We equip small car-body plants, where two people still lift roof skins out of racks and into the welding line. We need a fenced panel loading cell in which a six-axis robot arm finds each skin by vision and loads it; three plants are waiting for theirs.

1. 50 cells a year. We expect changes after the first few, so avoid tooling that is costly to alter.
2. The arm carries 210 kg including its gripper, as heavier tools will follow. The load's centre may lie 240 mm out from the tool flange and 270 mm off its axis.
3. Reach is 2.7 m to the wrist centre. The arm must be able to face any direction.
4. The tool flange is to ISO 9409-1-125.
5. The skins are 0.8 mm steel, 2,080 mm long and 1,020 to 1,190 mm wide. They must be set down within 1 mm.
6. A fork-lift brings the skins in a rack that holds at least 10, kept apart. It stays within 2.6 x 1.6 m and 1.2 m high.
7. The fork-lift lane puts the rack's middle 2,775 mm from the robot's vertical axis.
8. The cell and its operator's console fit on 6.5 x 7 m. The fence is at least 1.7 m high. Both ends stay open for racks and the line; our light curtains guard them.
9. Supply is 400 V three-phase, 13.5 kVA, and air at 6 bar. Our controller cabinet stands outside.
10. The plants run at 10 to 55 °C. Drives, boxes and sockets on the arm are sealed to IP65.
11. The bare arm weighs under 1.2 t, so that it is lifted in one piece.
12. Build cost aim: €90,000 without the cabinet.
13. The maker is a machining and fabrication shop. Only its gantry mill takes the largest pieces, and it has no gear grinder.

**Design reasoning**

**A rack just beyond level reach**

The rack's place settles the layout. With shoulder 350 mm out from the vertical axis, rocker 1,150 mm and forearm 1,200 mm along and 115 mm up, and the rocker stopping 5° above level, the wrist centre reaches 350 + 1,150 x cos 5° + 1,205 = 2,701 mm. A level gripper centred on the rack would need 2,775 mm.

An off-centre gripper would reach, but would load the wrist sideways on every move. I let the gripper lean outward by 18° instead. The wrist centre then lies 2,561 mm from the vertical axis. The two rows of cups stand 416 mm apart, so the outer stems are 135 mm longer (450 against 315 mm). A lockable ball joint sets each cup square to the skin.

The arm stands on a 500 mm pedestal. For the top skin the wrist centre is then 2,268 mm from the shoulder, of 2,355 mm possible. From the floor it would be 2,429 mm, which is out of reach.

**What each joint has to hold**

The load's centre lies √(455² + 270²) = 529 mm from the wrist centre at worst.

- Axes 4 and 5: 210 x 9.81 x 0.529 = 1,090 Nm, against 1,380 Nm rated.
- Axis 6: 210 x 9.81 x 0.27 = 556 Nm, against 860 Nm.
- Axis 3: 3,570 Nm from the load and about 1,200 Nm from the wrist, against 5,500 Nm.
- Axis 2: 5,900 Nm from the load at full stretch. The links add nearly as much again by estimate, so about 11,100 Nm, against 7,000 Nm.

Axis 2 needs help. A larger motor and reducer would add cost, mass and current. A hydraulic cylinder with two gas accumulators is lighter than a counterweight. Its 60 mm bore and 40 mm rod leave 1,571 mm², so 215 bar pulls with 34 kN. On a lever of about 185 mm that gives some 6 kNm and brings the motor's share below its rating. The pull passes close to the axis when the rocker is upright and reverses behind it, so it helps on both sides.

**One-sided links, with the cables through the rocker**

A fork round each joint would need a second bearing and would block the motor. I carry rocker and forearm on one side only, on the main bearings of bought cycloidal reducers. The rocker's middle runs 235 mm beside the arm's centre plane, and the forearm returns to that plane. The price is twist in the rocker, so it is a closed box with 16 mm walls; the harness runs through it.

The forearm lies 115 mm above the elbow so that the three wrist shafts pass over the tunnel of the elbow's input gear. Their motors sit behind the elbow, where they partly balance the wrist. Motors in the wrist would save the shafts and bevel gears, but would add weight at the far end.

**More than a full turn, with a hard stop**

A fixed stop would end the turn short of 360°. Here a dog under the turning column takes a pivoted pawl along until it meets a buffer, 32° to either side. That allows ±185° under control. The harness lies in a loose 1,560 mm coil round the axis and takes the twist over that length.

**Holding one skin and leaving ten**

A skin weighs 2.08 x 1.1 x 0.0008 m³ x 7,850 = 14.4 kg, or 141 N. Six 60 mm cups at 0.8 bar of vacuum hold about 1,100 N, even on their 54 mm inner lip. The gripper is welded from octagonal aluminium rails and round tubes, so cups and sensors can be clamped elsewhere when a skin changes. Two structured-light scanners find the skin.

The rack holds 11 skins at 70 mm pitch. Plain shelves would block the lift. Four bought columns carry each skin on weighted latches, which fall back as the skin below it is lifted. Four cones on the floor locate the rack within 2 mm, and vision corrects the rest.

**Fifty cells from one gantry mill**

Die casting would need moulds that 50 cells a year and expected changes cannot repay. Welded links would need many fitted plates round their cable ways. The cost aim therefore points to sand castings, whose patterns can be altered: ductile iron for base, column, rocker and both wrist housings, and A356 for forearm and wrist cap, where mass loads the joints before them. Cast faces get 4 mm of stock. Rocker and forearm are held for milling by cast lugs, which are then cut off to stubs.

Spur gears are hobbed to size before case-hardening, with 0.12 mm backlash per pair, as they can't be ground afterwards. Motors come in two sizes. Reducers, bevel gears and latches are bought. Rack, fence and console are mostly sawn or bent tube and laser-cut plate.

**Oil, hoses and leads**

Gear rooms have lip seals, O-rings and threaded plugs. Tool air, power and data part at plugs on the forearm, because the hose across the wrist bends most. Its 1,300 mm length is changed by itself. A rotary feed-through carries these lines past axis 6.

**Building and servicing it**

1. Anchor the pedestal. Join column, first reducer and base on a trestle.
2. Add the shoulder drive, rocker and counterbalance, then forearm and elbow drive.
3. Build the wrist on the bench, slide it in with its shafts, and fit its motors from behind.
4. Draw in the harness through the base's rear window, close the panel and fill the oil.
5. Lift the arm onto the pedestal and fasten it with eight M24 bolts. Fit gripper, rack, fence and console, and calibrate.

Each axis has a gauge cartridge for finding its zero again after a motor change.

**Check against the brief**

- Changes: met by processes without hard moulds. 50 cells a year: not shown until the gantry mill's hours per cell are worked out.
- 210 kg: axes 4 to 6 hold the static load. Axes 2 and 3 hold it on estimated link masses; weighing and dynamic tests remain.
- Reach: met, 2,701 mm. Any direction: met, ±185°.
- Tool flange: met, twelve places on a 125 mm circle, one of them for the pin.
- Skin sizes: met, as drawn for skins 2,080 mm long that taper from 1,190 to 1,020 mm. Within 1 mm: not shown, and to be tested. One mesh's lash of 0.12 mm at 28 mm radius, through 41:1, gives 0.1 mm at the skin's end; axis 6 has five meshes. From 10 to 55 °C the forearm's casting alone grows 720 x 0.0000215 x 45 = 0.7 mm between elbow and nose, so the controller must correct for heat. The lash and bending of all axes must be added up too.
- Rack: met, 11 skins, 2,320 x 1,440 x 1,024 mm.
- Rack's place: met with the lean. The gripper clears the rack by only an estimated 26 mm, which must be checked for all 11 levels.
- Floor: met, about 5.64 x 6.14 m with feet and console.
- Fence: met, 1,920 mm, open at both ends. The arm can reach past it, so the controller must limit its work space.
- Supply: 400 V and 6 bar met. 13.5 kVA is to be tested, as the six motors add up to 28 kW and must not all peak together. The cycle's power has to be calculated first, and capped in the controller.
- 10 to 55 °C: to be tested. A fast stroke in the heat may bring the counterbalance near 300 bar by estimate; its rupture disc opens at 350 bar. The motors' ratings at 55 °C are still needed from their maker.
- IP65: to be tested. The cable ways themselves are open and drain.
- Arm mass: about 1,070 kg estimated, to be weighed.
- Cost: not costed; quotes must be summed against the €90,000 before release. Sand castings, gears hobbed to size, two motor sizes and stock tube serve it.

The wrist hose remains a wear part: with axes 4 and 5 both at their ends it bends tighter than is good for it. That stays open: the hose needs another path, or the controller must bar that pose.

design.py (build123d, millimetres) builds the pieces and their assembly, and ends with product, the parts list, where each made piece names the folder of its shop programs. Its other words: bodies: what moves as one, the first standing still; joins: how the copies of a body hold; joints: a tree, each at 0 in the pose drawn; stops: copies that meet at the end of a range; loops: pins that close a linkage; couples: gears, screws, belts and cables; followers: pushed along until they touch; springs: their two ends; order: each copy with the way it comes from, and how far; show: about six seconds of the product at work; stands: false if it is held, hung or bolted down; mounted: what a wall, door or bench holds; beside: lies by the product; pushed: stays until it is moved on; yearly: how many are made in a year; spec: the ratings, loads, sizes and flows of such a product; drives: what moves each axis; tools: tool points with their payload; harnesses: wires and cables with their ends, holds and runs, cut to length. Part 1 of 6:

FILE: design.py
"""Vision-guided panel loading cell: a six-axis arm (210 kg, 2.7 m) on a pedestal, with gripper, rack, fence and console."""
import math
from bisect import bisect
from collections import namedtuple
from contextlib import contextmanager
from functools import cache
from itertools import accumulate

from build123d import *


# ---------------------------------------------------------------- Axes
# Each link is drawn with x forward, y to the robot's left and z up.
PEDESTAL_H = 500
SHOULDER_X, SHOULDER_Z = 350, 675
ROCKER_L = 1150
FOREARM_L, FOREARM_Z = 1200, 115
FLANGE_X = 215
POSE = {"A1": 0, "A2": -68, "A3": 80, "A4": 0, "A5": 64, "A6": 0}
RANGE = {"A1": (-185, 185), "A2": (-140, -5), "A3": (-120, 168), "A4": (-350, 350), "A5": (-125, 125), "A6": (-350, 350)}
SPEED = {"A1": 123, "A2": 115, "A3": 112, "A4": 179, "A5": 172, "A6": 219}
MASTER = {"A1": -20, "A2": -120, "A3": 110, "A4": 0, "A5": 0, "A6": 0}  # here the feeler of each axis's gauge cartridge stands over a notch in the other link
OVERRUN = 2  # degrees from the end of the range of A1 to A3 to its buffer

X, Y, Z = Vector(1, 0, 0), Vector(0, 1, 0), Vector(0, 0, 1)
STOCK = 4  # machining stock on cast faces
PRESS, HEAVY_PRESS = 0.03, 0.06  # interference of a press fit: under 50 mm, and from there up
SEAT = 0.015  # interference of a bearing's ring that is pressed
SLIP = 0.05  # clearance of a pilot or a slip fit, taken off the shaft or added to the bore
SNUG = 0.02  # clearance of a hub or cartridge that is pushed on by hand and then clamped
LEAD = 0.5  # lead-in chamfer
SEAL_LEAD = (1.5, 2.6)  # lead-in of a bore that a seal enters, across and along; 30 degrees
PITCH = {3: 0.5, 4: 0.7, 5: 0.8, 6: 1, 8: 1.25, 10: 1.5, 12: 1.75, 14: 2, 16: 2, 20: 2.5, 24: 3}
FINE = 1.5  # pitch of the threads that hold oil or air, and of glands
CLEAR = {3: 3.4, 4: 4.5, 5: 5.5, 6: 6.6, 8: 9, 10: 11, 12: 13.5, 16: 17.5, 20: 22, 24: 26}
KEY_W, KEY_L, LONG_KEY_L, KEY_SUNK, KEY_ROOM = 5, 14, 22, 3, 2.3  # DIN 6885 A 5 x 5

# ---------------------------------------------------------------- Bought drive units
# Reducer: z = 0 is the case's mounting face, +z the output side. bolts, studs: count, thread and circle of case and output. ring: the O-ring in the output face.
Reducer = namedtuple("Reducer", "flange thick body spigot out carrier bore pilot bolts studs ring ratio kg")
RV1 = Reducer(470, 80, 400, 12, 110, 340, 130, 0, (20, 12, 436), (12, 16, 280), (220, 4), 36.75, 115)
RV2 = Reducer(400, 36, 330, 68, 62, 280, 50, 100, (20, 12, 366), (16, 16, 220), (120, 3), 235, 88)
RV3 = Reducer(320, 30, 264, 52, 52, 224, 50, 100, (16, 12, 294), (12, 16, 170), (120, 3), 240, 48)
RV4 = Reducer(222, 30, 186, 22, 55, 164, 52, 94, (18, 8, 204), (12, 8, 144), (105, 3), 50, 15)
RV5 = Reducer(198, 14, 164, 34, 32, 140, 40, 90, (12, 8, 182), (12, 10, 116), (95, 3), 52, 10)
RV6 = Reducer(184, 12, 148, 17, 29, 124, 19, 80, (16, 6, 166), (12, 8, 102), None, 41, 6)
# Servo motor: z = 0 is the flange's face, the shaft points to +z. rotor: diameter and length at the air gap. sockets: their spacing. power: the power socket.
Motor = namedtuple("Motor", "side length pilot circle screw lug shaft reach rotor sockets power kg")
BIG = Motor(176, 265, 130, 200, 12, 16, 32, 55, (108, 130), 54, "M40", 25)
SMALL = Motor(96, 245, 80, 100, 6, 10, 16, 40, (54, 135), 32, "M23", 8)
MOTOR_SOCKETS = {"M23": (28, 24, 28), "M40": (42, 31, 36)}  # width, height of the axis, reach
# Stop buffers lie flat on cast abutments and are struck along their axis, so that their studs bear nothing
BUFFER_D, BUFFER_H = 50, 25
# A gauge cartridge's sprung feeler rests clear of the other link; the mastering probe presses it on and finds the notch's lowest point
LONG_GAUGE, SHORT_GAUGE, FEELER_GAP, FEELER_WAY = 62, 38, 2, 6.5  # reach of the feeler from the cartridge's seat


# ---------------------------------------------------------------- Features
def polar(r, angle):
    return r * math.cos(math.radians(angle)), r * math.sin(math.radians(angle))


def circle_of(count, d, start=0):
    return [polar(d / 2, start + 360 * k / count) for k in range(count)]


def swung(points, angle, side):
    """Points along a line at an angle, and off it to one side."""
    return [tuple(Vector(u, side * v).rotate(Axis.Z, angle))[:2] for u, v in points]


def corners(a, b):
    return [(a, b), (-a, b), (-a, -b), (a, -b)]


def facing(at, way, x=None):
    """A plane at a point with its z along way; its x is the link's x where it can be, else the link's y."""
    way = Vector(way).normalized()
    x = Vector(x) if x is not None else Y if abs(way.X) > 0.99 else X
    return Plane(origin=at, x_dir=x - way * x.dot(way), z_dir=way)


def on(at, way, x=None):
    return Location(facing(at, way, x))


def spots(at, way, points):
    """Points of a pattern on the face at a place."""
    return [facing(at, way).from_local_coords((u, v, 0)) for u, v in points]


def rod(d, at, way, length, d2=None):
    """A cylinder or cone from a point along a direction."""
    if d2 is None:
        return Solid.make_cylinder(d / 2, length, facing(at, way))
    return Solid.make_cone(d / 2, d2 / 2, length, facing(at, way))


def block(x0, x1, y0, y1, z0, z1):
    return Solid.make_box(x1 - x0, y1 - y0, z1 - z0, Plane((x0, y0, z0)))


def polygon(points, radius=0):
    """A sketch through corner points, rounded by one radius."""
    area = sum(a[0] * b[1] - b[0] * a[1] for a, b in zip(points, [*points[1:], points[0]]))
    with BuildSketch(mode=Mode.PRIVATE) as shape:
        Polygon(*(points if area > 0 else points[::-1]), align=None)
        if radius:
            fillet(shape.vertices(), radius)
    return shape.sketch


def slot_shape(length, width, high, at):
    with BuildSketch(mode=Mode.PRIVATE) as outline:
        SlotOverall(length, width)
    return Solid.extrude(at * outline.face(), at.z_dir * high)


def across(sketch, y0, y1):
    """An outline in x and z, drawn out from y0 to y1."""
    return Solid.extrude(Plane.XZ.offset(-y0) * sketch.face(), Y * (y1 - y0))


def spun(points, at=(0, 0, 0), way=Z, radius=0):
    """A solid of revolution through (radius, height) points; corners off the axis may be rounded."""
    face = polygon(points).face()
    if radius:
        face = face.fillet_2d(radius, [v for v in face.vertices() if v.X > 0 and points[0][1] != round(v.Y, 3) != points[-1][1]])
    return on(at, way) * Solid.revolve(Plane.XZ * face, 360, Axis.Z)


def both_ends(d):
    """A step's diameter at its start and at its end: a taper is given as the two."""
    return d if isinstance(d, tuple) else (d, d)


def contour(steps, inside=False, lead=LEAD, seal=None):
    """(radius, z) points along steps (start z, (diameter, end z), ...), with a lead-in on every outer corner. seal: (z, across, along) of a longer one."""
    z, points, side = steps[0], [], -1 if inside else 1
    sizes = [(None, None), *(both_ends(d) for d, _ in steps[1:]), (None, None)]
    for k, (_, end) in enumerate(steps[1:], 1):
        r0, r1 = (d / 2 for d in sizes[k])
        slope = (r1 - r0) / (end - z)
        first, last = (0 if d == 0 else lead if o is None else max(0, min(lead, side * (d - o) / 2)) for d, o in zip(sizes[k], (sizes[k - 1][1], sizes[k + 1][0])))
        first, last = (seal[1:] if seal and size and seal[0] == at else (size, size) for at, size in ((z, first), (end, last)))
        points += [(r0 - side * first[0], z), (r0 + slope * first[1], z + first[1]), (r1 - slope * last[1], end - last[1]), (r1 - side * last[0], end)]
        z = end
    return [p for k, p in enumerate(points) if k == 0 or math.dist(p, points[k - 1]) > 1e-6]


def turn(outside, inside=None, mode=Mode.ADD, nose=None, mouth=None):
    """Revolves a stepped piece about z. nose, mouth: a seal's lead-in, outside and inside."""
    bore = contour(inside, True, seal=mouth) if inside else [(0, outside[0]), (0, outside[-1][1])]
    revolve(Plane.XZ * polygon(contour(outside, seal=nose) + bore[::-1]), Axis.Z, mode=mode)


def seal_mouth(turned):
    """The lead-in for a seal at the upper end of a turned piece's bore."""
    return turned[1][-1][1], *SEAL_LEAD


# A machined feature: at lies on the finished face, way points out of the metal.
Cut = namedtuple("Cut", "kind at way d depth rough pitch tip lead run", defaults=(0, 0, 0, (LEAD, LEAD), None))


def faced(at, way, d, inner=0, high=STOCK):
    return [Cut("face", Vector(at), way, d, high, inner)]


def back_faced(at, way, d, inner):
    """The far side of a flange, cut from the side that way points to."""
    return [Cut("back", Vector(at), way, d, 6, inner)]


def side_milled(at, out, way, wide, high, cutter=20):
    """A flat that looks toward out, cut with the side of a mill that comes from way."""
    run = out.cross(way) * wide
    return [Cut("side", Vector(at) + (out * cutter + way * high - run) / 2, way, cutter, high, run=run)]


def bored(at, way, d, depth, cored=0):
    return [Cut("bore", Vector(at), way, d, depth, cored)]


def seat(at, way, d, depth, cored=0, lead=(LEAD, LEAD)):
    """An H7 bore with a lead-in."""
    return [Cut("seat", Vector(at), way, d, depth, cored, lead=lead)]


def drilled(points, way, d, depth, pointed=False):
    return [Cut("drill", Vector(p), way, d, depth, tip=0.3 * d * pointed) for p in points]


def reamed(points, way, d, depth):
    return [Cut("ream", Vector(p), way, d, depth) for p in points]


def tapped(points, way, d, depth, pitch=None):
    return [Cut("tap", Vector(p), way, d, depth, pitch=pitch or PITCH[d]) for p in points]


def oil_ways(plugs, depth):
    """Holes to an oil room, for taper plugs M12 x 1.5 to DIN 906 at (place, way out)."""
    return [c for at, way in plugs for c in drilled([at], way, 8, depth, True) + tapped([at], way, 12, 12, FINE)]


def gauge_seat(at, way, depth):
    return drilled([at], way, FEELER_WAY, depth) + tapped([at], way, 8, 12)


def notch(at, way):
    return drilled([at], way, 6, 0.5, True)


def buffer_seats(plane, r, off, ends):
    """Where the buffers stand, and their way out, for what swings about the plane's z between two ends (angle, side)."""
    return [(plane.from_local_coords(*swung([(r, off)], *end)), plane.origin - plane.from_local_coords(*swung([(0, 1)], *end))) for end in ends]


def buffer_faces(seats, way, above=0):
    return [c for at, out in seats for c in side_milled(at + way * above / 2, out, way, BUFFER_D + 30, BUFFER_D + 1 + above)]


def buffer_threads(seats):
    return [c for at, out in seats for c in tapped([at], out, 10, 18)]


def machine(cuts):
    """Takes faces, bores and holes out of the piece being built."""
    holes = []
    for c in cuts:
        if c.kind == "face":
            add(rod(c.d, c.at, c.way, c.depth + 1), mode=Mode.SUBTRACT)
            continue
        if c.kind == "back":
            add(rod(c.d, c.at, -c.way, c.depth) - rod(c.rough, c.at, -c.way, c.depth), mode=Mode.SUBTRACT)
            continue
        if c.kind == "side":
            add(slot_shape(c.run.length + c.d, c.d, c.depth, facing(c.at + c.run / 2, -c.way, c.run)), mode=Mode.SUBTRACT)
            continue
        r = c.d / 2
        mouth = [(r + c.lead[0], 1), (r + c.lead[0], 0), (r, -c.lead[1])] if c.kind == "seat" else [(r, 1)]
        core, past = (r - c.pitch / 2, 2 * c.pitch) if c.kind == "tap" else (r - 0.1, 1) if c.kind == "ream" else (0, 0)
        floor = [(core, -c.depth), (core, -c.depth - past)] if past else []
        tool = spun([(0, 1), *mouth, (r, -c.depth), *floor, (0, -c.depth - past - c.tip)], c.at, c.way)
        if c.kind in ("bore", "seat"):
            add(tool, mode=Mode.SUBTRACT)
        else:
            holes.append(tool)
    if holes:
        add(holes, mode=Mode.SUBTRACT)


def gate_pad(gate):
    """The milled pad that is left of a casting's gate: (middle of its face, way out, diameter)."""
    at, way, d = gate
    return rod(d, at, -way, 10)


def listed(vector):
    return [round(v, 5) + 0.0 for v in Vector(vector)]


def thread(d, start, end, male=False, pitch=None):
    return {"male": male, "d": d, "pitch": pitch or PITCH[d], "from": listed(start), "to": listed(end)}


def threads(cuts):
    return [thread(c.d, c.at, c.at - c.way * c.depth, pitch=c.pitch) for c in cuts if c.kind == "tap"]


# ---------------------------------------------------------------- Sculpted bodies
def section(x, y0, y1, z0, z1, n, mid, slope):
    """The outline across X at x: y0 to y1 wide at height mid, z0 to z1 high. n (above, below): 2 an ellipse, 6 nearly square. Both halves lean in from mid by slope, the draft."""
    y, half, edges = (y0 + y1) / 2, (y1 - y0) / 2, []
    for high, power in zip((z1 - mid, z0 - mid), n):
        lean = min(slope * abs(high), 0.6 * half)
        turns = [k * math.pi / 400 for k in range(401)]
        rise = [abs(math.sin(t)) ** (2 / power) if 0 < k < 400 else 0 for k, t in enumerate(turns)]
        fine = [(y + (half - lean * r) * math.copysign(abs(math.cos(t)) ** (2 / power), math.cos(t)), mid + high * r) for t, r in zip(turns, rise)]
        run = [0, *accumulate(math.dist(a, b) for a, b in zip(fine, fine[1:]))]
        marks = [(bisect(run, s := run[-1] * k / 12) - 1, s) for k in range(1, 12)]
        points = [fine[0], *([a + (b - a) * (s - run[i]) / (run[i + 1] - run[i]) for a, b in zip(fine[i], fine[i + 1])] for i, s in marks), fine[-1]]
        ways = [Vector(0, -lean, way * high).normalized() * (run[-1] / 12) for way in (1, -1)]
        edges.append(Edge.make_spline([Vector(x, *p) for p in points], ways, parameters=list(range(13)), scale=False))
    return Wire(edges)


def rounded(row, depth, how):
    """Rows that close an end over depth, as a "dome" or as a "barrel" about the pull."""
    x, y0, y1, z0, z1, n, mid = row
    y, out = (y0 + y1) / 2, []
    for f in (0.12, 0.2, 0.3, 0.4, 0.5, 0.6, 0.7, 0.8, 0.87, 0.93, 0.97, 0.99, 1):
        fz = f if how == "dome" else 1 - (1 - f) ** 4 * 1.3
        out.append((x + depth * (1 - math.sqrt(1 - f * f)), y + (y0 - y) * f, y + (y1 - y) * f, mid + (z0 - mid) * fz, mid + (z1 - mid) * fz, n, mid))
    return out


def even(rows):
    """Rows at even steps, on curves that pass through the given ones and never overshoot them."""
    flat = [(*r[:5], *(r[5] if isinstance(r[5], tuple) else (r[5], r[5])), r[6]) for r in rows]
    steps = [math.hypot(b[0] - a[0], max(abs(v - u) for u, v in zip(a[1:5], b[1:5]))) for a, b in zip(flat, flat[1:])]
    rates = [[(v - u) / h for u, v in zip(a, b)] for a, b, h in zip(flat, flat[1:], steps)]
    slopes = [rates[0], *([2 * p * q / (p + q) if p * q > 0 else 0 for p, q in zip(a, b)] for a, b in zip(rates, rates[1:])), rates[-1]]
    out, count = [], min(max(round(sum(steps) / 30), 14), 40)
    for i in range(count):
        s, k = i * sum(steps) / (count - 1), 0
        while k < len(steps) - 1 and s > steps[k]:
            s, k = s - steps[k], k + 1
        t, h = s / steps[k], steps[k]
        r = [(1 + 2 * t) * (1 - t) ** 2 * a + t * (1 - t) ** 2 * h * p + t * t * (3 - 2 * t) * b + t * t * (t - 1) * h * q for a, b, p, q in zip(flat[k], flat[k + 1], slopes[k], slopes[k + 1])]
        out.append((*r[:5], (r[5], r[6]), r[7]))
    return out


def sculpted(rows, mid, at, wall=0, start=None, end=None, draft=2):
    """A smooth solid along the X of plane at, through rows (x, y0, y1, z0, z1, n) and parted at z = mid. start, end: (depth, how) closes that end. With wall: the room inside."""
    rows = [(*r, mid) for r in rows]
    if wall:
        near = [(rows[max(k - 1, 0)], rows[min(k + 1, len(rows) - 1)]) for k in range(len(rows))]
        rows = [(r[0], *(r[i] + wall * math.hypot(1, (b[i] - a[i]) / (b[0] - a[0])) * (1 if i % 2 else -1) for i in range(1, 5)), *r[5:]) for r, (a, b) in zip(rows, near)]
    for way, how in ((1, start), (-1, end)):
        first, rest = (rows[0], rows[1:]) if way > 0 else (rows[-1], rows[-2::-1])
        first = (first[0] + way * (wall if how else -bool(wall)), *first[1:])
        rows = ((rounded(first, way * max(how[0] - wall, 1), how[1]) if how else [first]) + rest)[::way]
    rows = even(rows)
    near = [(rows[max(k - 1, 0)], rows[min(k + 1, len(rows) - 1)]) for k in range(len(rows))]
    steep = [min(math.hypot(1, max(abs(b[1] - a[1]), abs(b[2] - a[2])) / (b[0] - a[0])), 4) for a, b in near]
    return Solid.make_loft([at * section(*r, math.tan(math.radians(draft)) * s) for r, s in zip(rows, steep)])


def drafted(u0, u1, v0, v1, low, high, at, radius=8, draft=2):
    """A pad with round corners that is widest on plane at, and leans in to both sides."""
    def outline(w):
        lean = abs(w) * math.tan(math.radians(draft))
        return at.offset(w) * polygon([(u0 + lean, v0 + lean), (u1 - lean, v0 + lean), (u1 - lean, v1 - lean), (u0 + lean, v1 - lean)], radius).wire()
    return Solid.make_loft([outline(w) for w in sorted({low, 0, high})], ruled=True)


def boss(points, low, high, at, radius=10, draft=1.5):
    """The same on any outline."""
    widest = polygon(points, radius).wire()
    return Solid.make_loft([at.offset(w) * widest.offset_2d(-0.1 - abs(w) * math.tan(math.radians(draft))) for w in sorted({low, 0, high})], ruled=True)


LENGTHWISE = Plane.XZ  # rows: x, z from, z to, -y from, -y to
UPRIGHT = Plane(origin=(0, 0, 0), x_dir=Z, z_dir=Y)  # rows: z, x from, x to, y from, y to


# ---------------------------------------------------------------- Base
BASE_H, BASE_DECK, FOOT_T, FOOT_D = 235, 30, 32, 700
BELL = [(328, FOOT_T - 2), (308, 92), (252, 150), (238, 205), (205, BASE_H - 6)]
BELL_ROOM = [(313, -STOCK - 1), (312, 34), (295, 86), (239, 144), (221, BASE_H - BASE_DECK)]
LOBE_R, LOBE_W = 410, 190
FOOT_BOLTS = [polar(372, a + b) for a in (45, 135, 225, 315) for b in (-7, 7)]
FOOT_PINS, FOOT_JACKS = [polar(385, a) for a in (45, 225)], [polar(385, a) for a in (135, 315)]
BASE_GATE = (Vector(FOOT_D / 2 + 1, 0, 10), X, 36)
TOWER_X, TOWER_W, TOWER_H, TOWER_WALL = -470, 300, 262, 14
WINDOW_W, WINDOW_H, WINDOW_SILL = 190, 208, 46
PANEL_AT, PANEL_WAY = Vector(TOWER_X + 10, 0, 124), -X
PANEL_SCREWS = [(114 * s, 98 * t) for s in (-1, 0, 1) for t in (-1, 0, 1) if s or t]
EARTH_AT = Vector(-444, -124, TOWER_H - 2)  # the earth stud's spot face, which stays bare
BASE_DRAFT = 1.5
LEAN = math.tan(math.radians(BASE_DRAFT))
FORK_X, FORK_LUG, FORK_SCREWS, FORK_SCREW_Z = 150, (215, 318, 143), (274, 302), 125
FORK_SEATS = [(Vector(s * (FORK_X - LEAN * (FORK_SCREW_Z - 20)), 0, FORK_SCREW_Z), Vector(s, 0, LEAN).normalized()) for s in (1, -1)]
# A1's trailing stop: a dog under the carousel takes the pawl along until that lies against a buffer on one of two horns
PAWL_AT, PAWL_L, PAWL_W, PAWL_T, PAWL_SWING, PAWL_HUB_D, PAWL_PIN_D = Vector(-422, 0, TOWER_H + 14), 143, 44, 25, 32, 64, 30
PAWL_STOPS = buffer_seats(Plane(PAWL_AT + Z * PAWL_T / 2), 120, PAWL_W / 2 + BUFFER_H, [(s * PAWL_SWING, s) for s in (1, -1)])
HORNS = [[*swung([(86, 42), (154, 42)], s * PAWL_SWING, s), (100, s * 140), (15, s * 140)] for s in (1, -1)]
HORN_Z, STOP_COVER_SCREWS = TOWER_H + 54, [(x, s * 125) for x in (-380, -340) for s in (1, -1)]
A1_GAUGE, A1_GAUGE_TOP = Vector(0, -RV1.body / 2 - FEELER_GAP - LONG_GAUGE, 249), 260
BASE_CLAMP = Vector(*polar(195, 245), BASE_H - BASE_DECK)
CABLE_WAY, TUBE_SEAL, SUMP_D, SUMP_Z = 112, (100, 120, 12), 184, BASE_H - 3
BASE_PLUG = (Vector(-78, 0, BASE_H - BASE_DECK), -Z)  # drains A1, and is reached through the panel's window
BASE_CUTS = [
    *faced((0, 0, 0), -Z, 2 * LOBE_R + 30, 600),
    *faced((TOWER_X + 90, 0, 0), -Z, TOWER_W + 56, 110),
    *[c for way in (Z, -Z) for c in side_milled(Vector(PANEL_AT.X, 0, TOWER_H / 2) + way * TOWER_H / 4, PANEL_WAY, way, TOWER_W + 90, TOWER_H / 2 + 2, 80)],
    *faced((0, 0, BASE_H), Z, RV1.carrier - 10, 90, high=5),
    *seat((0, 0, BASE_H + 5), Z, RV1.carrier + 2 * SLIP, 5, cored=RV1.carrier - 10),
    *bored((0, 0, BASE_H), Z, CABLE_WAY, BASE_DECK + 1, cored=96),
    *bored((0, 0, BASE_H), Z, SUMP_D, BASE_H - SUMP_Z, cored=CABLE_WAY),
    *seat((0, 0, SUMP_Z), Z, *TUBE_SEAL[1:], cored=CABLE_WAY),
    *drilled(spots((0, 0, BASE_H), Z, circle_of(RV1.studs[0], RV1.studs[2])), Z, CLEAR[16], BASE_DECK + 1),
    *[c for p in FOOT_BOLTS for c in bored((*p, FOOT_T), Z, 50, 2)],
    *faced(PAWL_AT, Z, PAWL_HUB_D + 8), *seat(PAWL_AT, Z, PAWL_PIN_D, 46),
    *[c for s in (1, -1) for c in faced((-360, 116 * s, HORN_Z), Z, 110)],
    *buffer_faces(PAWL_STOPS, Z, 3), *faced(EARTH_AT, Z, 24),
    *faced((0, A1_GAUGE.Y + 25, A1_GAUGE_TOP), Z, 72), *side_milled(A1_GAUGE, -Y, Z, 50, 24),
]
DECK_SEAT_D, DECK_SEAT_DEEP = 30, 3  # spot faces under the deck, for the heads of the reducer's bolts
DECK_SEATS = [c for p in circle_of(RV1.studs[0], RV1.studs[2]) for c in bored((*p, BASE_H - BASE_DECK), -Z, DECK_SEAT_D, DECK_SEAT_DEEP)]
BASE_JIG = [
    *drilled([(*p, FOOT_T - 2) for p in FOOT_BOLTS], Z, CLEAR[24], FOOT_T),
    *reamed([(*p, 0) for p in FOOT_PINS], -Z, 20, FOOT_T + 2),
    *tapped([(*p, 0) for p in FOOT_JACKS], -Z, 12, FOOT_T + 4),
    *tapped([BASE_CLAMP], -Z, 8, 13),
    *gauge_seat(A1_GAUGE, -Y, 58),
    *buffer_threads(PAWL_STOPS), *tapped([(*p, HORN_Z) for p in STOP_COVER_SCREWS], Z, 6, 13),
    *oil_ways([BASE_PLUG], BASE_DECK),
    *tapped(spots(PANEL_AT, PANEL_WAY, PANEL_SCREWS), PANEL_WAY, 6, 13),
    *tapped([EARTH_AT], Z, 8, 15),
    *[c for p, way in FORK_SEATS for c in tapped([p + Y * t * y for t in (1, -1) for y in FORK_SCREWS], way, 10, 20)],
]


def base_runner():
    return drafted(FOOT_D / 2 - 9, FOOT_D / 2 + 100, -18, 18, 0, 28, Plane.XY.offset(-STOCK), 1)


@cache
def base_outside():
    with BuildPart() as base:
        for z, lean in ((-STOCK, 0), (FOOT_T, 2)):
            with BuildSketch(Plane.XY.offset(z)) as foot:
                Circle(FOOT_D / 2 - lean)
                for angle in (45, 135):
                    Rectangle(2 * (LOBE_R - lean), LOBE_W - 2 * lean, rotation=angle)
                fillet([v for v in foot.vertices() if abs(v.Y) > 1], 35)
        loft(ruled=True)
        add(spun([(0, BELL[0][1]), *BELL, (0, BELL[-1][1])], radius=40))
        add(rod(RV1.carrier + 36, (0, 0, BASE_H - 10), Z, 15, RV1.carrier + 30))
        add(drafted(TOWER_X, -250, -TOWER_W / 2, TOWER_W / 2, 0, TOWER_H + STOCK, Plane.XY.offset(-STOCK), 14, BASE_DRAFT))
        add(block(TOWER_X - 1, PANEL_AT.X - STOCK, -TOWER_W / 2, TOWER_W / 2, -STOCK, TOWER_H), mode=Mode.SUBTRACT)
        add(drafted(-300, -150, 6 - TOWER_W / 2, TOWER_W / 2 - 6, 0, BASE_H - 18, Plane.XY.offset(5), 14, 1.5))
        add([boss(horn, 0, HORN_Z + STOCK - TOWER_H + 10, Plane((PAWL_AT.X, 0, TOWER_H - 10)), 8) for horn in HORNS])
        add(rod(PAWL_HUB_D, PAWL_AT + Z * STOCK, -Z, 24, PAWL_HUB_D + 2))
        add(drafted(-22, 22, A1_GAUGE.Y - 7, A1_GAUGE.Y + 57, 0, A1_GAUGE_TOP + STOCK - 110, Plane.XY.offset(110), 8, BASE_DRAFT))
        y0, y1, top = FORK_LUG
        add([drafted(*sorted((s * (FORK_X - 36), s * FORK_X)), *sorted((t * y0, t * y1)), 0, top - 20, Plane.XY.offset(20), 4, BASE_DRAFT) for s, t in corners(1, 1)])
        add(base_runner() & block(0, FOOT_D / 2 + 1, -50, 50, -STOCK, FOOT_T))
    return base.part


@cache
def base_room():
    with BuildPart() as room:
        add(spun([(0, BELL_ROOM[0][1]), *BELL_ROOM, (0, BELL_ROOM[-1][1])], radius=30))
        half = TOWER_W / 2 - TOWER_WALL - 6
        add(drafted(TOWER_X + 28, -268, -half, half, 0, TOWER_H - 17, Plane.XY.offset(-STOCK - 1), 10, 1.5))
        add(drafted(-320, -150, 4 - half, half - 4, 0, BASE_H - BASE_DECK, Plane.XY.offset(-STOCK - 1), 10, 1.5))
        add(drafted(TOWER_X - 20, TOWER_X + 50, -WINDOW_W / 2, WINDOW_W / 2, 0, WINDOW_H - WINDOW_SILL - 5, Plane.XY.offset(WINDOW_SILL), 5, BASE_DRAFT))
        add(rod(CABLE_WAY - 8, (0, 0, BASE_H - BASE_DECK - 1), Z, BASE_DECK + 7, CABLE_WAY - 12))
        add(rod(PAWL_HUB_D - 10, PAWL_AT - Z * 56, Z, 24, PAWL_HUB_D), mode=Mode.SUBTRACT)
    return room.part


@cache
def make_base():
    with BuildPart() as base:
        add(base_outside())
        add(base_room(), mode=Mode.SUBTRACT)
        machine(BASE_CUTS + DECK_SEATS)
        machine(BASE_JIG)
    return base.part


# ---------------------------------------------------------------- Carousel
RING_Z = BASE_H + RV1.out
FLOOR_Z, RIM_Z, DECK_Z = 404, 660, 678
CAROUSEL_WALL = 12
# The head is a cone round A2 that leans down onto the ring, and ends in a flat cheek. Rows: y, radius round A2, x of its foot at the back and at the front
CHEEK_Y, CHEEK_EDGE, BACK_R, BACK_Z, CHIN_Z = 205, 6, 2000, 398, 375  # its back is one arc, whose edge is the cheek's crease
HEAD = [(-70, 202, -192, 204), (0, 208, -196, 215), (70, 202, -191, 204), (140, 189, -185, 168), (CHEEK_Y, 168, -178, 105)]
LEDGE, LEDGE_Y = (-196, 16, 347, 407), 237  # under the cheek
TUB = [(384, -228, 95, -135, 135, 2.4), (440, -335, 100, -157, 157, 3.2), (520, -440, 98, -163, 163, 3.8), (590, -484, 88, -165, 165, 4), (RIM_Z, -490, 78, -165, 165, 4)]
RIM_LIP, RIM_LIP_T = (-462, 50, -145, 178), 16  # on the cheek's side only: the accumulators sweep past the other
SHOULDER = Vector(SHOULDER_X, 0, SHOULDER_Z)
A2_FACE, A2_MOTOR_Y = -75, 25
POCKET_R, POCKET_TIP, POCKET_TIP_R = 140, Vector(165, 0, 560), 32
A1_MOTOR = Vector(-160, 0, 450)
A1_PINION_R, A1_RECESS = 23, 38
TAIL = Vector(-440, 0, 610)
TAIL_D, TAIL_LEFT, TAIL_FACE, TAIL_PIN_D = 128, 156, -200, 50
# The tail's side has a pointed recess; a plug shuts the core's hole in its floor
RECESS_AT, RECESS_R, RECESS_TIP, RECESS_Y, CORE_PLUG_D, CORE_PLUG_H = Vector(-445, 0, 620), 30, Vector(-368, 0, 626), 126, 42, 11
# The rocker has a lug beside each reducer's rim, which meets the buffers and carries the gauge cartridge: its width, and how far off rim and mounting face the buffers and the feeler lie
LUG_W, STOP_OUT, STOP_Y, FEELER_Y = 66, 36, 26, 18
# At A2's lower end a third lug, under the rocker's hub, meets a buffer behind the head
HUB_LUG_ANGLE = 226
A2_ENDS = [(HUB_LUG_ANGLE - RANGE["A2"][1] - OVERRUN, -1), (OVERRUN - RANGE["A2"][0], 1)]
A2_STOPS = buffer_seats(facing(SHOULDER + Y * (A2_FACE - STOP_Y), -Y), RV2.flange / 2 + STOP_OUT, LUG_W / 2 + BUFFER_H, A2_ENDS)
A2_ABUTMENT, A2_BUTTRESS = [(200, 51), (270, 51), (252, 112), (180, 112)], [(160, 47), (275, 47), (255, 116), (125, 155)]
CHEEK_HOLES, CHEEK_SPOT, CHEEK_BOSS = [Vector(x, CHEEK_Y, z) for z in (452, 525) for x in (-12, 82)], 24, 38
FAR_HOLES = [Vector(p.X, -158 if p.X < 0 else -125, p.Z) for p in CHEEK_HOLES]  # with the cheek's, they take the lifting tackle
BOX_AT, BOX_FEET = Vector(-378, 0, DECK_Z), corners(55, 45)
HOSE_HOLE = Vector(-345, 0, 470)
RING_CLAMPS = [Vector(*polar(1, a), 0) for a in (216, 252)]
RING_CLAMP_Z = RING_Z + 28
TUB_CLAMP, POST_AT = Vector(-215, -150, 610), Vector(0, 70, 420)
CAROUSEL_GATE = (TAIL - X * 69, -X, 38)
CAROUSEL_DRAINS = drilled([(x, s * y, 470) for x, y in ((-270, 86), (-228, 116)) for s in (1, -1)], Z, 9, 85)
CROWN = faced((SHOULDER_X, 0, 879), Z, 130)  # the flat on which it stands while its ring is milled
A2_FLOOR = SHOULDER + Y * (A2_FACE + RV2.spigot + 3)
A2_FLOOR_CUTS = faced(A2_FLOOR, -Y, RV2.body - 14, 110) + bored(A2_FLOOR, -Y, BIG.pilot + 2 * SLIP, 30, cored=116)
CAROUSEL_CUTS = [
    *faced((0, 0, RING_Z), -Z, RV1.flange + 20, 370),
    *faced((0, 0, RING_Z + A1_RECESS), -Z, RV1.body - 30),
    *seat((0, 0, RING_Z), -Z, RV1.body + 2 * SLIP, A1_RECESS, cored=RV1.body - 12, lead=SEAL_LEAD),
    *bored((0, 0, RING_Z + A1_RECESS), -Z, 96, 50, cored=84),
    *seat((0, 0, RING_Z + A1_RECESS), -Z, 100, 15, cored=96),
    *tapped(spots((0, 0, RING_Z), -Z, circle_of(RV1.bolts[0], RV1.bolts[2], 9)), -Z, 12, 24),
    *faced(A1_MOTOR, Z, 230, 110),
    *bored(A1_MOTOR, Z, BIG.pilot + 2 * SLIP, 8, cored=116),
    *tapped(spots(A1_MOTOR, Z, circle_of(4, BIG.circle, 45)), Z, 12, 24),
    *faced(BOX_AT, Z, 250),
    *tapped(spots(BOX_AT, Z, BOX_FEET), Z, 6, 14),
    *faced(SHOULDER + Y * A2_FACE, -Y, RV2.flange + 8, 300),
    *seat(SHOULDER + Y * A2_FACE, -Y, RV2.body + 2 * SLIP, RV2.spigot + 3, cored=RV2.body - 14, lead=SEAL_LEAD),
    *A2_FLOOR_CUTS,
    *tapped(spots(SHOULDER + Y * A2_FACE, -Y, circle_of(RV2.bolts[0], RV2.bolts[2], 9)), -Y, 12, 24),
    *buffer_faces(A2_STOPS, -Y),
    *faced(TAIL + Y * TAIL_FACE, -Y, TAIL_D + 10),
    *seat(TAIL + Y * TAIL_FACE, -Y, TAIL_PIN_D, 72, cored=40),
    *seat(RECESS_AT + Y * RECESS_Y, Y, CORE_PLUG_D, CORE_PLUG_H, cored=34),
    *faced(SHOULDER + Y * A2_MOTOR_Y, Y, 230, 110),
    *tapped(spots(SHOULDER + Y * A2_MOTOR_Y, Y, circle_of(4, BIG.circle, 45)), Y, 12, 17),
]
CAROUSEL_PLUGS = [(Vector(*polar(RV1.flange / 2, 324), RING_Z + 24), Vector(*polar(1, 324), 0)), *[(SHOULDER + Vector(0, A2_MOTOR_Y, z), Y) for z in (102, -102)]]
POST_HOLE = tapped([POST_AT], Z, 16, 24)
FAR_PILOTS = drilled(FAR_HOLES, -Y, 9, 85)
CAROUSEL_JIG = [
    *POST_HOLE, *buffer_threads(A2_STOPS),
    *drilled(CHEEK_HOLES, Y, CHEEK_SPOT, 2, True), *tapped(CHEEK_HOLES, Y, 16, 40), *tapped(FAR_HOLES, -Y, 16, 32),
    *[c for way in RING_CLAMPS for c in tapped([way * (RV1.flange / 2) + Z * RING_CLAMP_Z], way, 8, 16)],
    *tapped([TUB_CLAMP - Y * 16], -Y, 8, 20),
    *oil_ways(CAROUSEL_PLUGS, 42),
]


def in_xz(r, angle):
    x, z = polar(r, angle)
    return Vector(x, 0, z)


def bearing_of(way):
    return math.degrees(math.atan2(way.Z, way.X))


def teardrop(y, centre, r, tip, tip_r):
    """The outline round two circles, across y."""
    along, spread = bearing_of(tip - centre), math.degrees(math.acos((r - tip_r) / (tip - centre).length))
    large = [centre + Y * y + in_xz(r, along + a) for a in (spread, 180, -spread)]
    small = [tip + Y * y + in_xz(tip_r, along + a) for a in (-spread, 0, spread)]
    return Wire([Edge.make_three_point_arc(*large), Edge.make_line(large[2], small[0]), Edge.make_three_point_arc(*small), Edge.make_line(small[2], large[0])])


def head_outline(y, r, back, front, wall=0):
    """Back and chin run from the foot onto the circle round A2 as tangents. With wall: the outline of the room inside."""
    centre, r = SHOULDER + Y * y, r - wall
    heel, toe = Vector(back + 1.3 * wall, y, BACK_Z), Vector(front - 2.3 * wall, y, CHIN_Z)
    away = (centre - heel).length
    nape = bearing_of(centre - heel) + math.degrees(math.acos((away ** 2 + (BACK_R - r) ** 2 - BACK_R ** 2) / (2 * away * (BACK_R - r))))
    chin = bearing_of(toe - centre) + math.degrees(math.acos(r / (toe - centre).length))
    round_head, under = [centre + in_xz(r, a) for a in (nape, 0, chin)], Vector(heel.X, y, CHIN_Z)
    return Wire([Edge.make_three_point_arc(heel, centre + in_xz(r - BACK_R, nape) + in_xz(BACK_R, nape + 8), round_head[0]), Edge.make_three_point_arc(*round_head),
                 Edge.make_line(round_head[2], toe), Edge.make_line(toe, under), Edge.make_line(under, heel)])


def carousel_head():
    """The halves on both sides of the parting."""
    near = Solid.make_loft([head_outline(*row) for row in HEAD[1:]])
    return [Solid.make_loft([head_outline(*row) for row in HEAD[:2]]), near.fillet(CHEEK_EDGE, near.edges().group_by(Axis.Y)[-1])]


def tail_recess(grown=0):
    return Solid.make_loft([teardrop(y, RECESS_AT, RECESS_R + grown + lean, RECESS_TIP, 7 + grown + lean) for y, lean in ((RECESS_Y - grown, 0), (TAIL_LEFT + 20, 3))])


@cache
def carousel_outside():
    with BuildPart() as carousel:
        add(carousel_head())
        add(sculpted(TUB, 0, UPRIGHT))
        lip = Solid.extrude(Face(UPRIGHT * section(RIM_Z + 2, *RIM_LIP, (4, 4), 0, 0)), -Z * RIM_LIP_T)
        add(lip.fillet(5, [e for e in lip.edges() if e.length > RIM_LIP_T + 1]))
        r = RV1.flange / 2
        add(spun([(0, RING_Z - STOCK), (r, RING_Z - STOCK), (r, RING_Z + 52), (r - 50, RING_Z + 64), (0, RING_Z + 80)], radius=10))
        ledge = drafted(*LEDGE, -LEDGE_Y, 0, LENGTHWISE, 10, 1.5)
        add(ledge.fillet(5, ledge.edges().group_by(Axis.Y)[-1]))
        add(rod(RV2.flange + 12, SHOULDER, -Y, STOCK - A2_FACE, RV2.flange + 6))
        add([boss(swung(A2_ABUTMENT, *end), -16, STOP_Y + BUFFER_D / 2 - A2_FACE, facing(SHOULDER, -Y)) for end in A2_ENDS])
        add([rod(CHEEK_BOSS, p, Y, 70, CHEEK_BOSS + 5) for p in FAR_HOLES])
        add(gate_pad(CAROUSEL_GATE))
        add(rod(TAIL_D + 8, TAIL, -Y, STOCK - TAIL_FACE, TAIL_D))
        nose = Solid.make_loft([teardrop(y, at, r, RECESS_TIP + X * 30, r - 34) for y, at, r in ((0, TAIL, TAIL_D / 2 + 3), (TAIL_LEFT, RECESS_AT, RECESS_R + 16))])
        add(nose.fillet(CHEEK_EDGE, nose.edges().group_by(Axis.Y)[-1]))
        add(drafted(BOX_AT.X - 82, BOX_AT.X + 82, RIM_Z - 16, DECK_Z + STOCK + 1, -76, 76, LENGTHWISE, 5, 1.5))
    return carousel.part


@cache
def carousel_room():
    """The cored inside: the open tub, the hollow head and the motor's pocket, less the bosses that stand in them."""
    with BuildPart() as room:
        add(sculpted([*TUB, (RIM_Z + 90, *TUB[-1][1:])], 0, UPRIGHT, CAROUSEL_WALL))
        add(block(-600, BOX_AT.X + 83, -300, 300, RIM_Z - 14, 800), mode=Mode.SUBTRACT)
        inward = (CAROUSEL_WALL + 2, 0, 0, 0, -CAROUSEL_WALL - 2)
        add(Solid.make_loft([head_outline(y + dy, *row, CAROUSEL_WALL) for (y, *row), dy in zip(HEAD, inward)]))
        add(block(-600, 600, -300, 300, 300, FLOOR_Z + 2), mode=Mode.SUBTRACT)
        add(Solid.make_loft([teardrop(y, SHOULDER, POCKET_R + lean, POCKET_TIP, POCKET_TIP_R + lean) for y, lean in ((CHEEK_Y - 40, 1), (CHEEK_Y + 40, -1))]))
        add(spun([(0, -90), (RV2.body / 2 + 14, -90), (RV2.body / 2 + 14, 0), (RV2.body / 2, 11), (0, 11)], SHOULDER, Y), mode=Mode.SUBTRACT)
        add(rod(RV2.flange + 60, SHOULDER + Y * -90, Y, 54), mode=Mode.SUBTRACT)
        add(rod(228, SHOULDER, Y, A2_MOTOR_Y + STOCK), mode=Mode.SUBTRACT)
        add(rod(228, A1_MOTOR + Z * STOCK, -Z, 60), mode=Mode.SUBTRACT)
        add(rod(TAIL_D - 14, TAIL - Y * 200, Y, 400), mode=Mode.SUBTRACT)
        add(tail_recess(CAROUSEL_WALL), mode=Mode.SUBTRACT)
        add([boss(swung(A2_BUTTRESS, *end), 0, 60, facing(SHOULDER - Y * 30, -Y), 12) for end in A2_ENDS], mode=Mode.SUBTRACT)
        add([rod(CHEEK_BOSS - 2, p - Y * 34, Y, 68) for p in CHEEK_HOLES + FAR_HOLES], mode=Mode.SUBTRACT)
        add([rod(22, c.at, -Z, 60) for c in CAROUSEL_DRAINS], mode=Mode.SUBTRACT)
        add([rod(30, TUB_CLAMP, -Y, 10), rod(40, POST_AT, -Z, 30)], mode=Mode.SUBTRACT)
        add(drafted(HOSE_HOLE.X - 50, HOSE_HOLE.X + 55, HOSE_HOLE.Z - 90, HOSE_HOLE.Z + 50, -95, 95, LENGTHWISE, 20))
        add(rod(88, (0, 0, RING_Z), Z, 90))
        add(spun([(0, RING_Z), (32, RING_Z), (32, 398), (78, 404), (78, 426), (59, 438), (59, 455), (0, 455)], (A1_MOTOR.X, 0, 0)))
        add(rod(RV1.body - 2 * STOCK, (0, 0, RING_Z - STOCK - 1), Z, A1_RECESS + 1))
    return room.solids().sort_by(SortBy.VOLUME)[-1]


def carousel_pocket():
    """The A2 reducer's recess, which draws with the pattern."""
    return rod(RV2.body - 2 * STOCK, SHOULDER + Y * (A2_FACE - STOCK - 1), Y, RV2.spigot + 4, RV2.body - 13)


def tail_room():
    return spun([(0, TAIL_FACE - STOCK - 1), (21, TAIL_FACE - STOCK - 1), (21, -120), (42, -95), (42, 80), (32, 104), (0, 104)], TAIL, Y) + rod(CORE_PLUG_D - 6, RECESS_AT + Y * 90, Y, 45) + tail_recess()


def carousel_bore():
    return rod(BIG.pilot - 10, SHOULDER - Y * 20, Y, 50)


@cache
def make_carousel():
    with BuildPart() as carousel:
        add(carousel_outside())
        add(carousel_room(), mode=Mode.SUBTRACT)
        add(carousel_pocket(), mode=Mode.SUBTRACT)
        add(tail_room(), mode=Mode.SUBTRACT)
        add(carousel_bore(), mode=Mode.SUBTRACT)
        machine(CROWN + CAROUSEL_CUTS)
        machine(CAROUSEL_JIG + CAROUSEL_DRAINS + FAR_PILOTS)
    return carousel.part


@cache
def make_core_plug():
    """DIN 443."""
    with BuildPart() as plug:
        turn((-CORE_PLUG_H, (CORE_PLUG_D + PRESS, 0)))
        Cylinder(CORE_PLUG_D / 2 - 1.5, CORE_PLUG_H - 1.5, align=(Align.CENTER, Align.CENTER, Align.MAX), mode=Mode.SUBTRACT)
    return plug.part


# A1's stop dog: its two legs lie in the foremost bolt pockets of the reducer's case. Its nose reaches past the tip of a pawl that lies on a buffer, and takes it along with a flat flank
DOG, DOG_T, DOG_LEG_W, DOG_Z = [(222, 49), (249, 53), (254, 17), (290, 9), (314, 9)], 20, 29, RING_Z - RV1.thick / 2
DOG_ANGLES = [s * 180 / RV1.bolts[0] for s in (1, -1)]
DOG_CUTS = drilled([(*polar(RV1.bolts[2] / 2, a), DOG_T) for a in DOG_ANGLES], Z, CLEAR[12], DOG_T + 1)


@cache
def make_stop_dog():
    with BuildPart() as dog:
        with BuildSketch():
            add(polygon(DOG + [(x, -y) for x, y in DOG[::-1]], 6))
            Circle(RV1.flange / 2 + 1, mode=Mode.SUBTRACT)
            with Locations(*[Rot(0, 0, a) * Pos(RV1.bolts[2] / 2 + 10, 0) for a in DOG_ANGLES]):
                SlotCenterToCenter(20, DOG_LEG_W)
        extrude(amount=DOG_T)
        machine(DOG_CUTS)
    return dog.part


# ---------------------------------------------------------------- Rocker (x from A2 to A3, z toward its back)
ROCKER_MID, ROCKER_WALL = 235, 16
# Rows: x, z from, z to, -y from, -y to, and the width and depth of the two facets on the inner side.
ROCKER = [(-10, -200, 196, 142, 320, (40, 20)), (130, -188, 182, 142, 320, (50, 26)), (265, -162, 156, 148, 318, (72, 44)), (400, -142, 138, 159, 315, (72, 46)),
          (660, -122, 120, 171, 308, (62, 38)), (800, -120, 119, 177, 304, (58, 33)), (930, -125, 124, 182, 300, (50, 28)), (1060, -138, 138, 184, 296, (42, 24)), (ROCKER_L, -150, 150, 184, 294, (40, 24))]
ROCKER_HEAD_D, ROCKER_EDGE = 324, 26
A2_OUT, A3_FACE = A2_FACE - RV2.out, -125
A3_OUT = A3_FACE - RV3.out
HUB_T, HUB_D, MOUTH_R = 36, 372, 146
HEEL = Vector(0, -ROCKER_MID, 195)
HEEL_ROWS = [(-60, 135, 255, 156, 312, 5), (60, 122, 236, 156, 312, 5), (130, 108, 200, 160, 308, 4.5), (230, 96, 160, 175, 295, 4)]
HEEL_GAP, HEEL_BORE, HEEL_DEEP, HEEL_FACE, HEEL_CAP_D, HEEL_SCREWS = 54, 48, 130, -306, 75, circle_of(2, 62)
ELBOW = Vector(ROCKER_L, 0, 0)
HATCH_D, HATCH_Y, HATCH_SCREWS = 212, -300, circle_of(6, 232, 30)
# The seat of each lug's gauge cartridge, and its way out
ROCKER_GAUGES = [(centre + Y * (face - FEELER_Y) + out * (rv.flange / 2 + FEELER_GAP + LONG_GAUGE), out) for centre, face, rv, out in ((Vector(), A2_FACE, RV2, X), (ELBOW, A3_FACE, RV3, -X))]
HUB_LUG = tuple(v.rotate(Axis.Y, -HUB_LUG_ANGLE) for v in ROCKER_GAUGES[0])
ROCKER_CLAMP = Vector(80, A2_OUT - HUB_T, 0)
ROCKER_VENT = Vector(800, -172, 0)
ROCKER_PADS = [Vector(x, -319, z) for x in (435, 560) for z in (-60, 60)]  # tapped bosses for a user's fittings
ROCKER_GATE = (Vector(ROCKER_L + ROCKER_HEAD_D / 2 + 1, -ROCKER_MID, 0), X, 36)
# The stubs of six cast-on lugs that hold it on the machine's table
LUG_STUB_L, LUG_STUB_T, LUG_STUBS = 44, 16, [(Vector(x, -ROCKER_MID, z + 4.5 * s), Z * s) for x, *edges in (ROCKER[k][:3] for k in (3, 4, 6)) for z, s in zip(edges, (-1, 1))]
ROCKER_BOLTS = [c for at, rv in ((Y * A2_OUT, RV2), (ELBOW + Y * A3_OUT, RV3)) for c in drilled(spots(at, Y, circle_of(rv.studs[0], rv.studs[2])), Y, CLEAR[16], HUB_T + STOCK + 1)]
ROCKER_JIG = [*ROCKER_BOLTS, *[c for at, out in ROCKER_GAUGES for c in gauge_seat(at, out, 60)]]
ROCKER_CUTS = [
    *faced((0, A2_OUT, 0), Y, HUB_D + 10),
    *seat((0, A2_OUT, 0), Y, RV2.pilot, 8),
    *faced(ELBOW + Y * A3_OUT, Y, 300),
    *seat(ELBOW + Y * A3_OUT, Y, RV3.pilot, 8),
    *[c for at, out in ROCKER_GAUGES for c in side_milled(at, out, Y, LUG_W + 10, 28)],
    *bored(ROCKER_VENT, Y, 46, 26),
    *faced((0, A2_OUT - HUB_T, 0), -Y, 250),
    *faced(ELBOW + Y * HATCH_Y, -Y, 270, 190),
    *faced(ELBOW + Y * (A3_OUT - HUB_T), -Y, 204),
    *tapped(spots(ELBOW + Y * HATCH_Y, -Y, HATCH_SCREWS), -Y, 6, 12),
    *tapped([ROCKER_CLAMP], -Y, 8, 16),
    *[c for p in ROCKER_PADS for c in faced(p, -Y, 40) + tapped([p], -Y, 10, 14)],
    *faced((0, HEEL_FACE, HEEL.Z), -Y, HEEL_CAP_D + 4, high=15),
    *seat((0, HEEL_FACE, HEEL.Z), -Y, HEEL_BORE, HEEL_DEEP),
    *tapped(spots((0, HEEL_FACE, HEEL.Z), -Y, HEEL_SCREWS), -Y, 6, 14),
]

def rocker_beam(wall=0):
    """The waisted beam: a flat back with round edges, and three facets on the inner side. With wall: the room in it."""
    wires = []
    for x, z0, z1, inner, outer, (wide, deep), mid in even([(*r, ROCKER_MID) for r in ROCKER]):
        z0, z1, inner, outer, wide, deep = z0 + wall, z1 - wall, inner + wall, outer - wall, wide - wall * 0.6, deep - wall * 0.4
        face = polygon([(-mid, z0), (-inner - deep, z0 + 2), (-inner, z0 + wide), (-inner, z1 - wide), (-inner - deep, z1 - 2), (-mid, z1), (-outer, z1 - 4), (-outer, z0 + 4)]).face()
        face = face.fillet_2d(ROCKER_EDGE - wall, [v for v in face.vertices() if v.X < -mid - 1])
        face = face.fillet_2d(20 - wall / 2, [v for v in face.vertices() if v.X > 1 - mid])
        wires.append(Plane.YZ.offset(x - bool(wall)) * face.outer_wire())
    return Solid.make_loft(wires)


def clamping_lug(at, out, reach):
    return drafted(-14, reach, -LUG_STUB_L / 2, LUG_STUB_L / 2, -LUG_STUB_T / 2, LUG_STUB_T / 2, facing(at, Y, out), 3)


@cache
def rocker_outside():
    with BuildPart() as rocker:
        add(rocker_beam())
        r = ROCKER_HEAD_D / 2
        add(spun([(0, HATCH_Y - STOCK), (r - 30, HATCH_Y - STOCK), (r - 3, HATCH_Y + 10), (r, -ROCKER_MID), (0, -ROCKER_MID)], ELBOW, Y, 24))
        add(spun([(0, -ROCKER_MID), (r, -ROCKER_MID), (r - 2, A3_OUT - 6), (r - 20, A3_OUT + STOCK), (0, A3_OUT + STOCK)], ELBOW, Y, 14))
        add(sculpted(HEEL_ROWS, ROCKER_MID, LENGTHWISE, start=(60, "barrel")))
        add(gate_pad(ROCKER_GATE))
        add([rod(28, p - Y * STOCK, Y, 16, 36) for p in ROCKER_PADS])
        add([clamping_lug(at, out, 10).split(facing(at, -out)) for at, out in LUG_STUBS])
        add(rod(HUB_D, (0, A2_OUT + STOCK, 0), -Y, HUB_T + 2 * STOCK, HUB_D + 6))
        add([drafted(-58, 6, -LUG_W / 2 - 1, LUG_W / 2 + 1, 0, 75, facing(at - Y * 62, Y, out), 8, 1.5) for at, out in (*ROCKER_GAUGES, HUB_LUG)])
        add(drafted(-95, 9, -LUG_W / 2 - 4, LUG_W / 2 + 4, 0, 35, facing(HUB_LUG[0] - Y * 80, Y, HUB_LUG[1]), 10, 1.5))
    return rocker.part


@cache
def rocker_room():
    """The cored inside, with the cable mouth under the shoulder, the fork in the heel and the hatch at the elbow."""
    with BuildPart() as room:
        add(rocker_beam(ROCKER_WALL))
        add(rod(ROCKER_HEAD_D - 2 * ROCKER_WALL - 6, ELBOW + Y * (A3_OUT - 26), -Y, 70))
        add(rod(150, (0, -100, HEEL.Z), -Y, 250), mode=Mode.SUBTRACT)
        add(rod(2 * MOUTH_R, (0, -150, 0), -Y, 180))
        add(block(-200, 190, A2_OUT - HUB_T - 2, -100, -250, 250), mode=Mode.SUBTRACT)
        add(rod(230, ELBOW + Y * A3_OUT, -Y, HUB_T + STOCK), mode=Mode.SUBTRACT)
        add(rod(256, ELBOW + Y * (HATCH_Y + 24), -Y, 30), mode=Mode.SUBTRACT)
        add(rod(HATCH_D, ELBOW - Y * 250, -Y, 60))
        add(across(polygon([(-90, 110), (20, 125), (60, 160), (170, 235), (170, 290), (-90, 290)], 12), HEEL.Y - HEEL_GAP / 2, HEEL.Y + HEEL_GAP / 2))
    return room.part


@cache
def make_rocker():
    with BuildPart() as rocker:
        add(rocker_outside())
        add(rocker_room(), mode=Mode.SUBTRACT)
        machine(ROCKER_CUTS + ROCKER_JIG)
    return rocker.part


# ---------------------------------------------------------------- Forearm (origin on A3)
FOREARM_WALL, REAR_X, REAR_T, NOSE_X, NOSE_D, NOSE_BORE = 15, -200, 22, 720, 230, 184
FOREARM = [(REAR_X - STOCK, 1, 229, -124, 96, (4, 2.4)), (-100, 0, 226, -118, 100, (3.4, 2.4)), (60, -12, 222, -110, 104, (2.8, 2.3)), (220, -6, 222, -108, 107, 2.3),
           (420, 2, 227, -112, 112, 2.1), (620, -1, 231, -116, 116, 2.05), (NOSE_X + STOCK, -1, 231, -115, 115, 2.05)]
A3_MOTOR_Y = 118
ELBOW_HUB = [(0, A3_FACE - STOCK), (162, A3_FACE - STOCK), (166, 0), (156, 70), (124, A3_MOTOR_Y + STOCK), (0, A3_MOTOR_Y + STOCK)]
SHAFT_R = 68  # the three wrist drives lie on this radius round A4
SHAFT_ANGLES = (0, 120, 240)
SHAFTS = [polar(SHAFT_R, a) for a in SHAFT_ANGLES]
WRIST_MOTORS = [Vector(REAR_X, y, FOREARM_Z + z) for y, z in SHAFTS]
*DOWELS, NOSE_DOWEL = circle_of(3, RV4.bolts[2], 60)  # two set the wrist's bearing plate on its housing, the third clocks it on the forearm
A3_ENDS = [(RANGE["A3"][1] + OVERRUN - 180, 1), (RANGE["A3"][0] - OVERRUN + 180, -1)]
A3_STOPS = buffer_seats(facing(Y * (A3_FACE - STOP_Y), -Y), RV3.flange / 2 + STOP_OUT, LUG_W / 2 + BUFFER_H, A3_ENDS)
A3_BOSS_ANGLE = (A3_ENDS[0][0] + A3_ENDS[1][0]) / 2
TOP_PADS, TOP_PAD_Z = (-165, 230, 560), 240
# The harness bracket stands on two bosses ahead of the A3 motor; its sizes are from the middle between them, with y downward
HARNESS_BRACKET_AT, HARNESS_BRACKET_SCREWS = Vector(225, A3_MOTOR_Y, 78), [(-20, 0), (20, 0)]
BRACKET_BOSSES = spots(HARNESS_BRACKET_AT, Y, HARNESS_BRACKET_SCREWS)
FOREARM_CUTS = [
    *faced((0, A3_FACE, 0), -Y, RV3.flange + 10, 240),
    *faced((0, A3_FACE + RV3.spigot + 3, 0), -Y, RV3.body - 14),
    *seat((0, A3_FACE, 0), -Y, RV3.body + 2 * SLIP, RV3.spigot + 3, cored=RV3.body - 14, lead=SEAL_LEAD),
    *tapped(spots((0, A3_FACE, 0), -Y, circle_of(RV3.bolts[0], RV3.bolts[2], 11.25)), -Y, 12, 28),
    *buffer_faces(A3_STOPS, -Y),
    *faced((0, A3_MOTOR_Y, 0), Y, 260),
    *seat((0, A3_MOTOR_Y, 0), Y, BIG.pilot + 2 * SLIP, 8, cored=54),
    *tapped(spots((0, A3_MOTOR_Y, 0), Y, circle_of(4, BIG.circle, 45)), Y, 12, 24),
    *[c for p in BRACKET_BOSSES for c in faced(p, Y, 36) + tapped([p], Y, 8, 18)],
    *faced((NOSE_X, 0, FOREARM_Z), X, 250, 160),
    *seat((NOSE_X, 0, FOREARM_Z), X, NOSE_BORE, 8, cored=NOSE_BORE - 8),
    *tapped(spots((NOSE_X, 0, FOREARM_Z), X, circle_of(RV4.bolts[0], RV4.bolts[2], 10)), X, 8, 24),
    *reamed(spots((NOSE_X, 0, FOREARM_Z), X, [NOSE_DOWEL]), X, 8, 13),
    *faced((REAR_X, 10, FOREARM_Z), -X, 330),
    *[c for p in WRIST_MOTORS for c in seat(p, -X, SMALL.pilot + SLIP, REAR_T + 2, cored=SMALL.pilot - 10) + tapped(spots(p, -X, circle_of(4, SMALL.circle, 45)), -X, 6, 16)],
]
FOREARM_CLAMPS = [(Vector(x, *polar(r, a)) + Z * FOREARM_Z, Vector(0, *polar(1, a))) for x, r, a in ((450, 114, 205), (280, 119, 290), (-60, 119, 125), (675, 115.5, 205))]
# The stubs of two cast-on lugs that hold it on the machine's table
FOREARM_STUBS = [(Vector(-165, 0, -42), -X), (Vector(680, 0, -3), -Z)]
FOREARM_PLUGS = [(Vector(164 * x, A3_FACE + RV3.spigot + 4, 164 * z), Vector(x, 0, z)) for x, z in (polar(1, a) for a in (250, 300))]
FOREARM_JIG = [
    *[c for p, way in FOREARM_CLAMPS for c in tapped([p], way, 8, 26)],
    *tapped([(x, 0, TOP_PAD_Z) for x in TOP_PADS], Z, 12, 16),
    *oil_ways(FOREARM_PLUGS, 55),
    *buffer_threads(A3_STOPS),
]


@cache
def forearm_outside():
    with BuildPart() as forearm:
        add(sculpted(FOREARM, 0, LENGTHWISE))
        add(spun(ELBOW_HUB[:3] + [(0, 0)], way=Y))
        add(spun([(0, 0)] + ELBOW_HUB[2:], way=Y, radius=60))
        for inner, outer, off, high in ((164, 232, 50, STOP_Y + BUFFER_D / 2), (130, 196, 56, -5)):
            low_end, high_end = [swung([(inner, off), (outer, off)], *end) for end in A3_ENDS]
            add(boss([*low_end, polar(outer - 14, A3_BOSS_ANGLE), *high_end[::-1], polar(inner + 10, A3_BOSS_ANGLE)], 0, high - A3_FACE, LENGTHWISE))
        add([rod(56, (x, 0, TOP_PAD_Z - 26), Z, 26, 44) for x in TOP_PADS])
        add([rod(24, p + Y * STOCK, -Y, 26, 32) for p in BRACKET_BOSSES])
        add([clamping_lug(at, out, 10).split(facing(at, -out)) for at, out in FOREARM_STUBS])
    return forearm.part
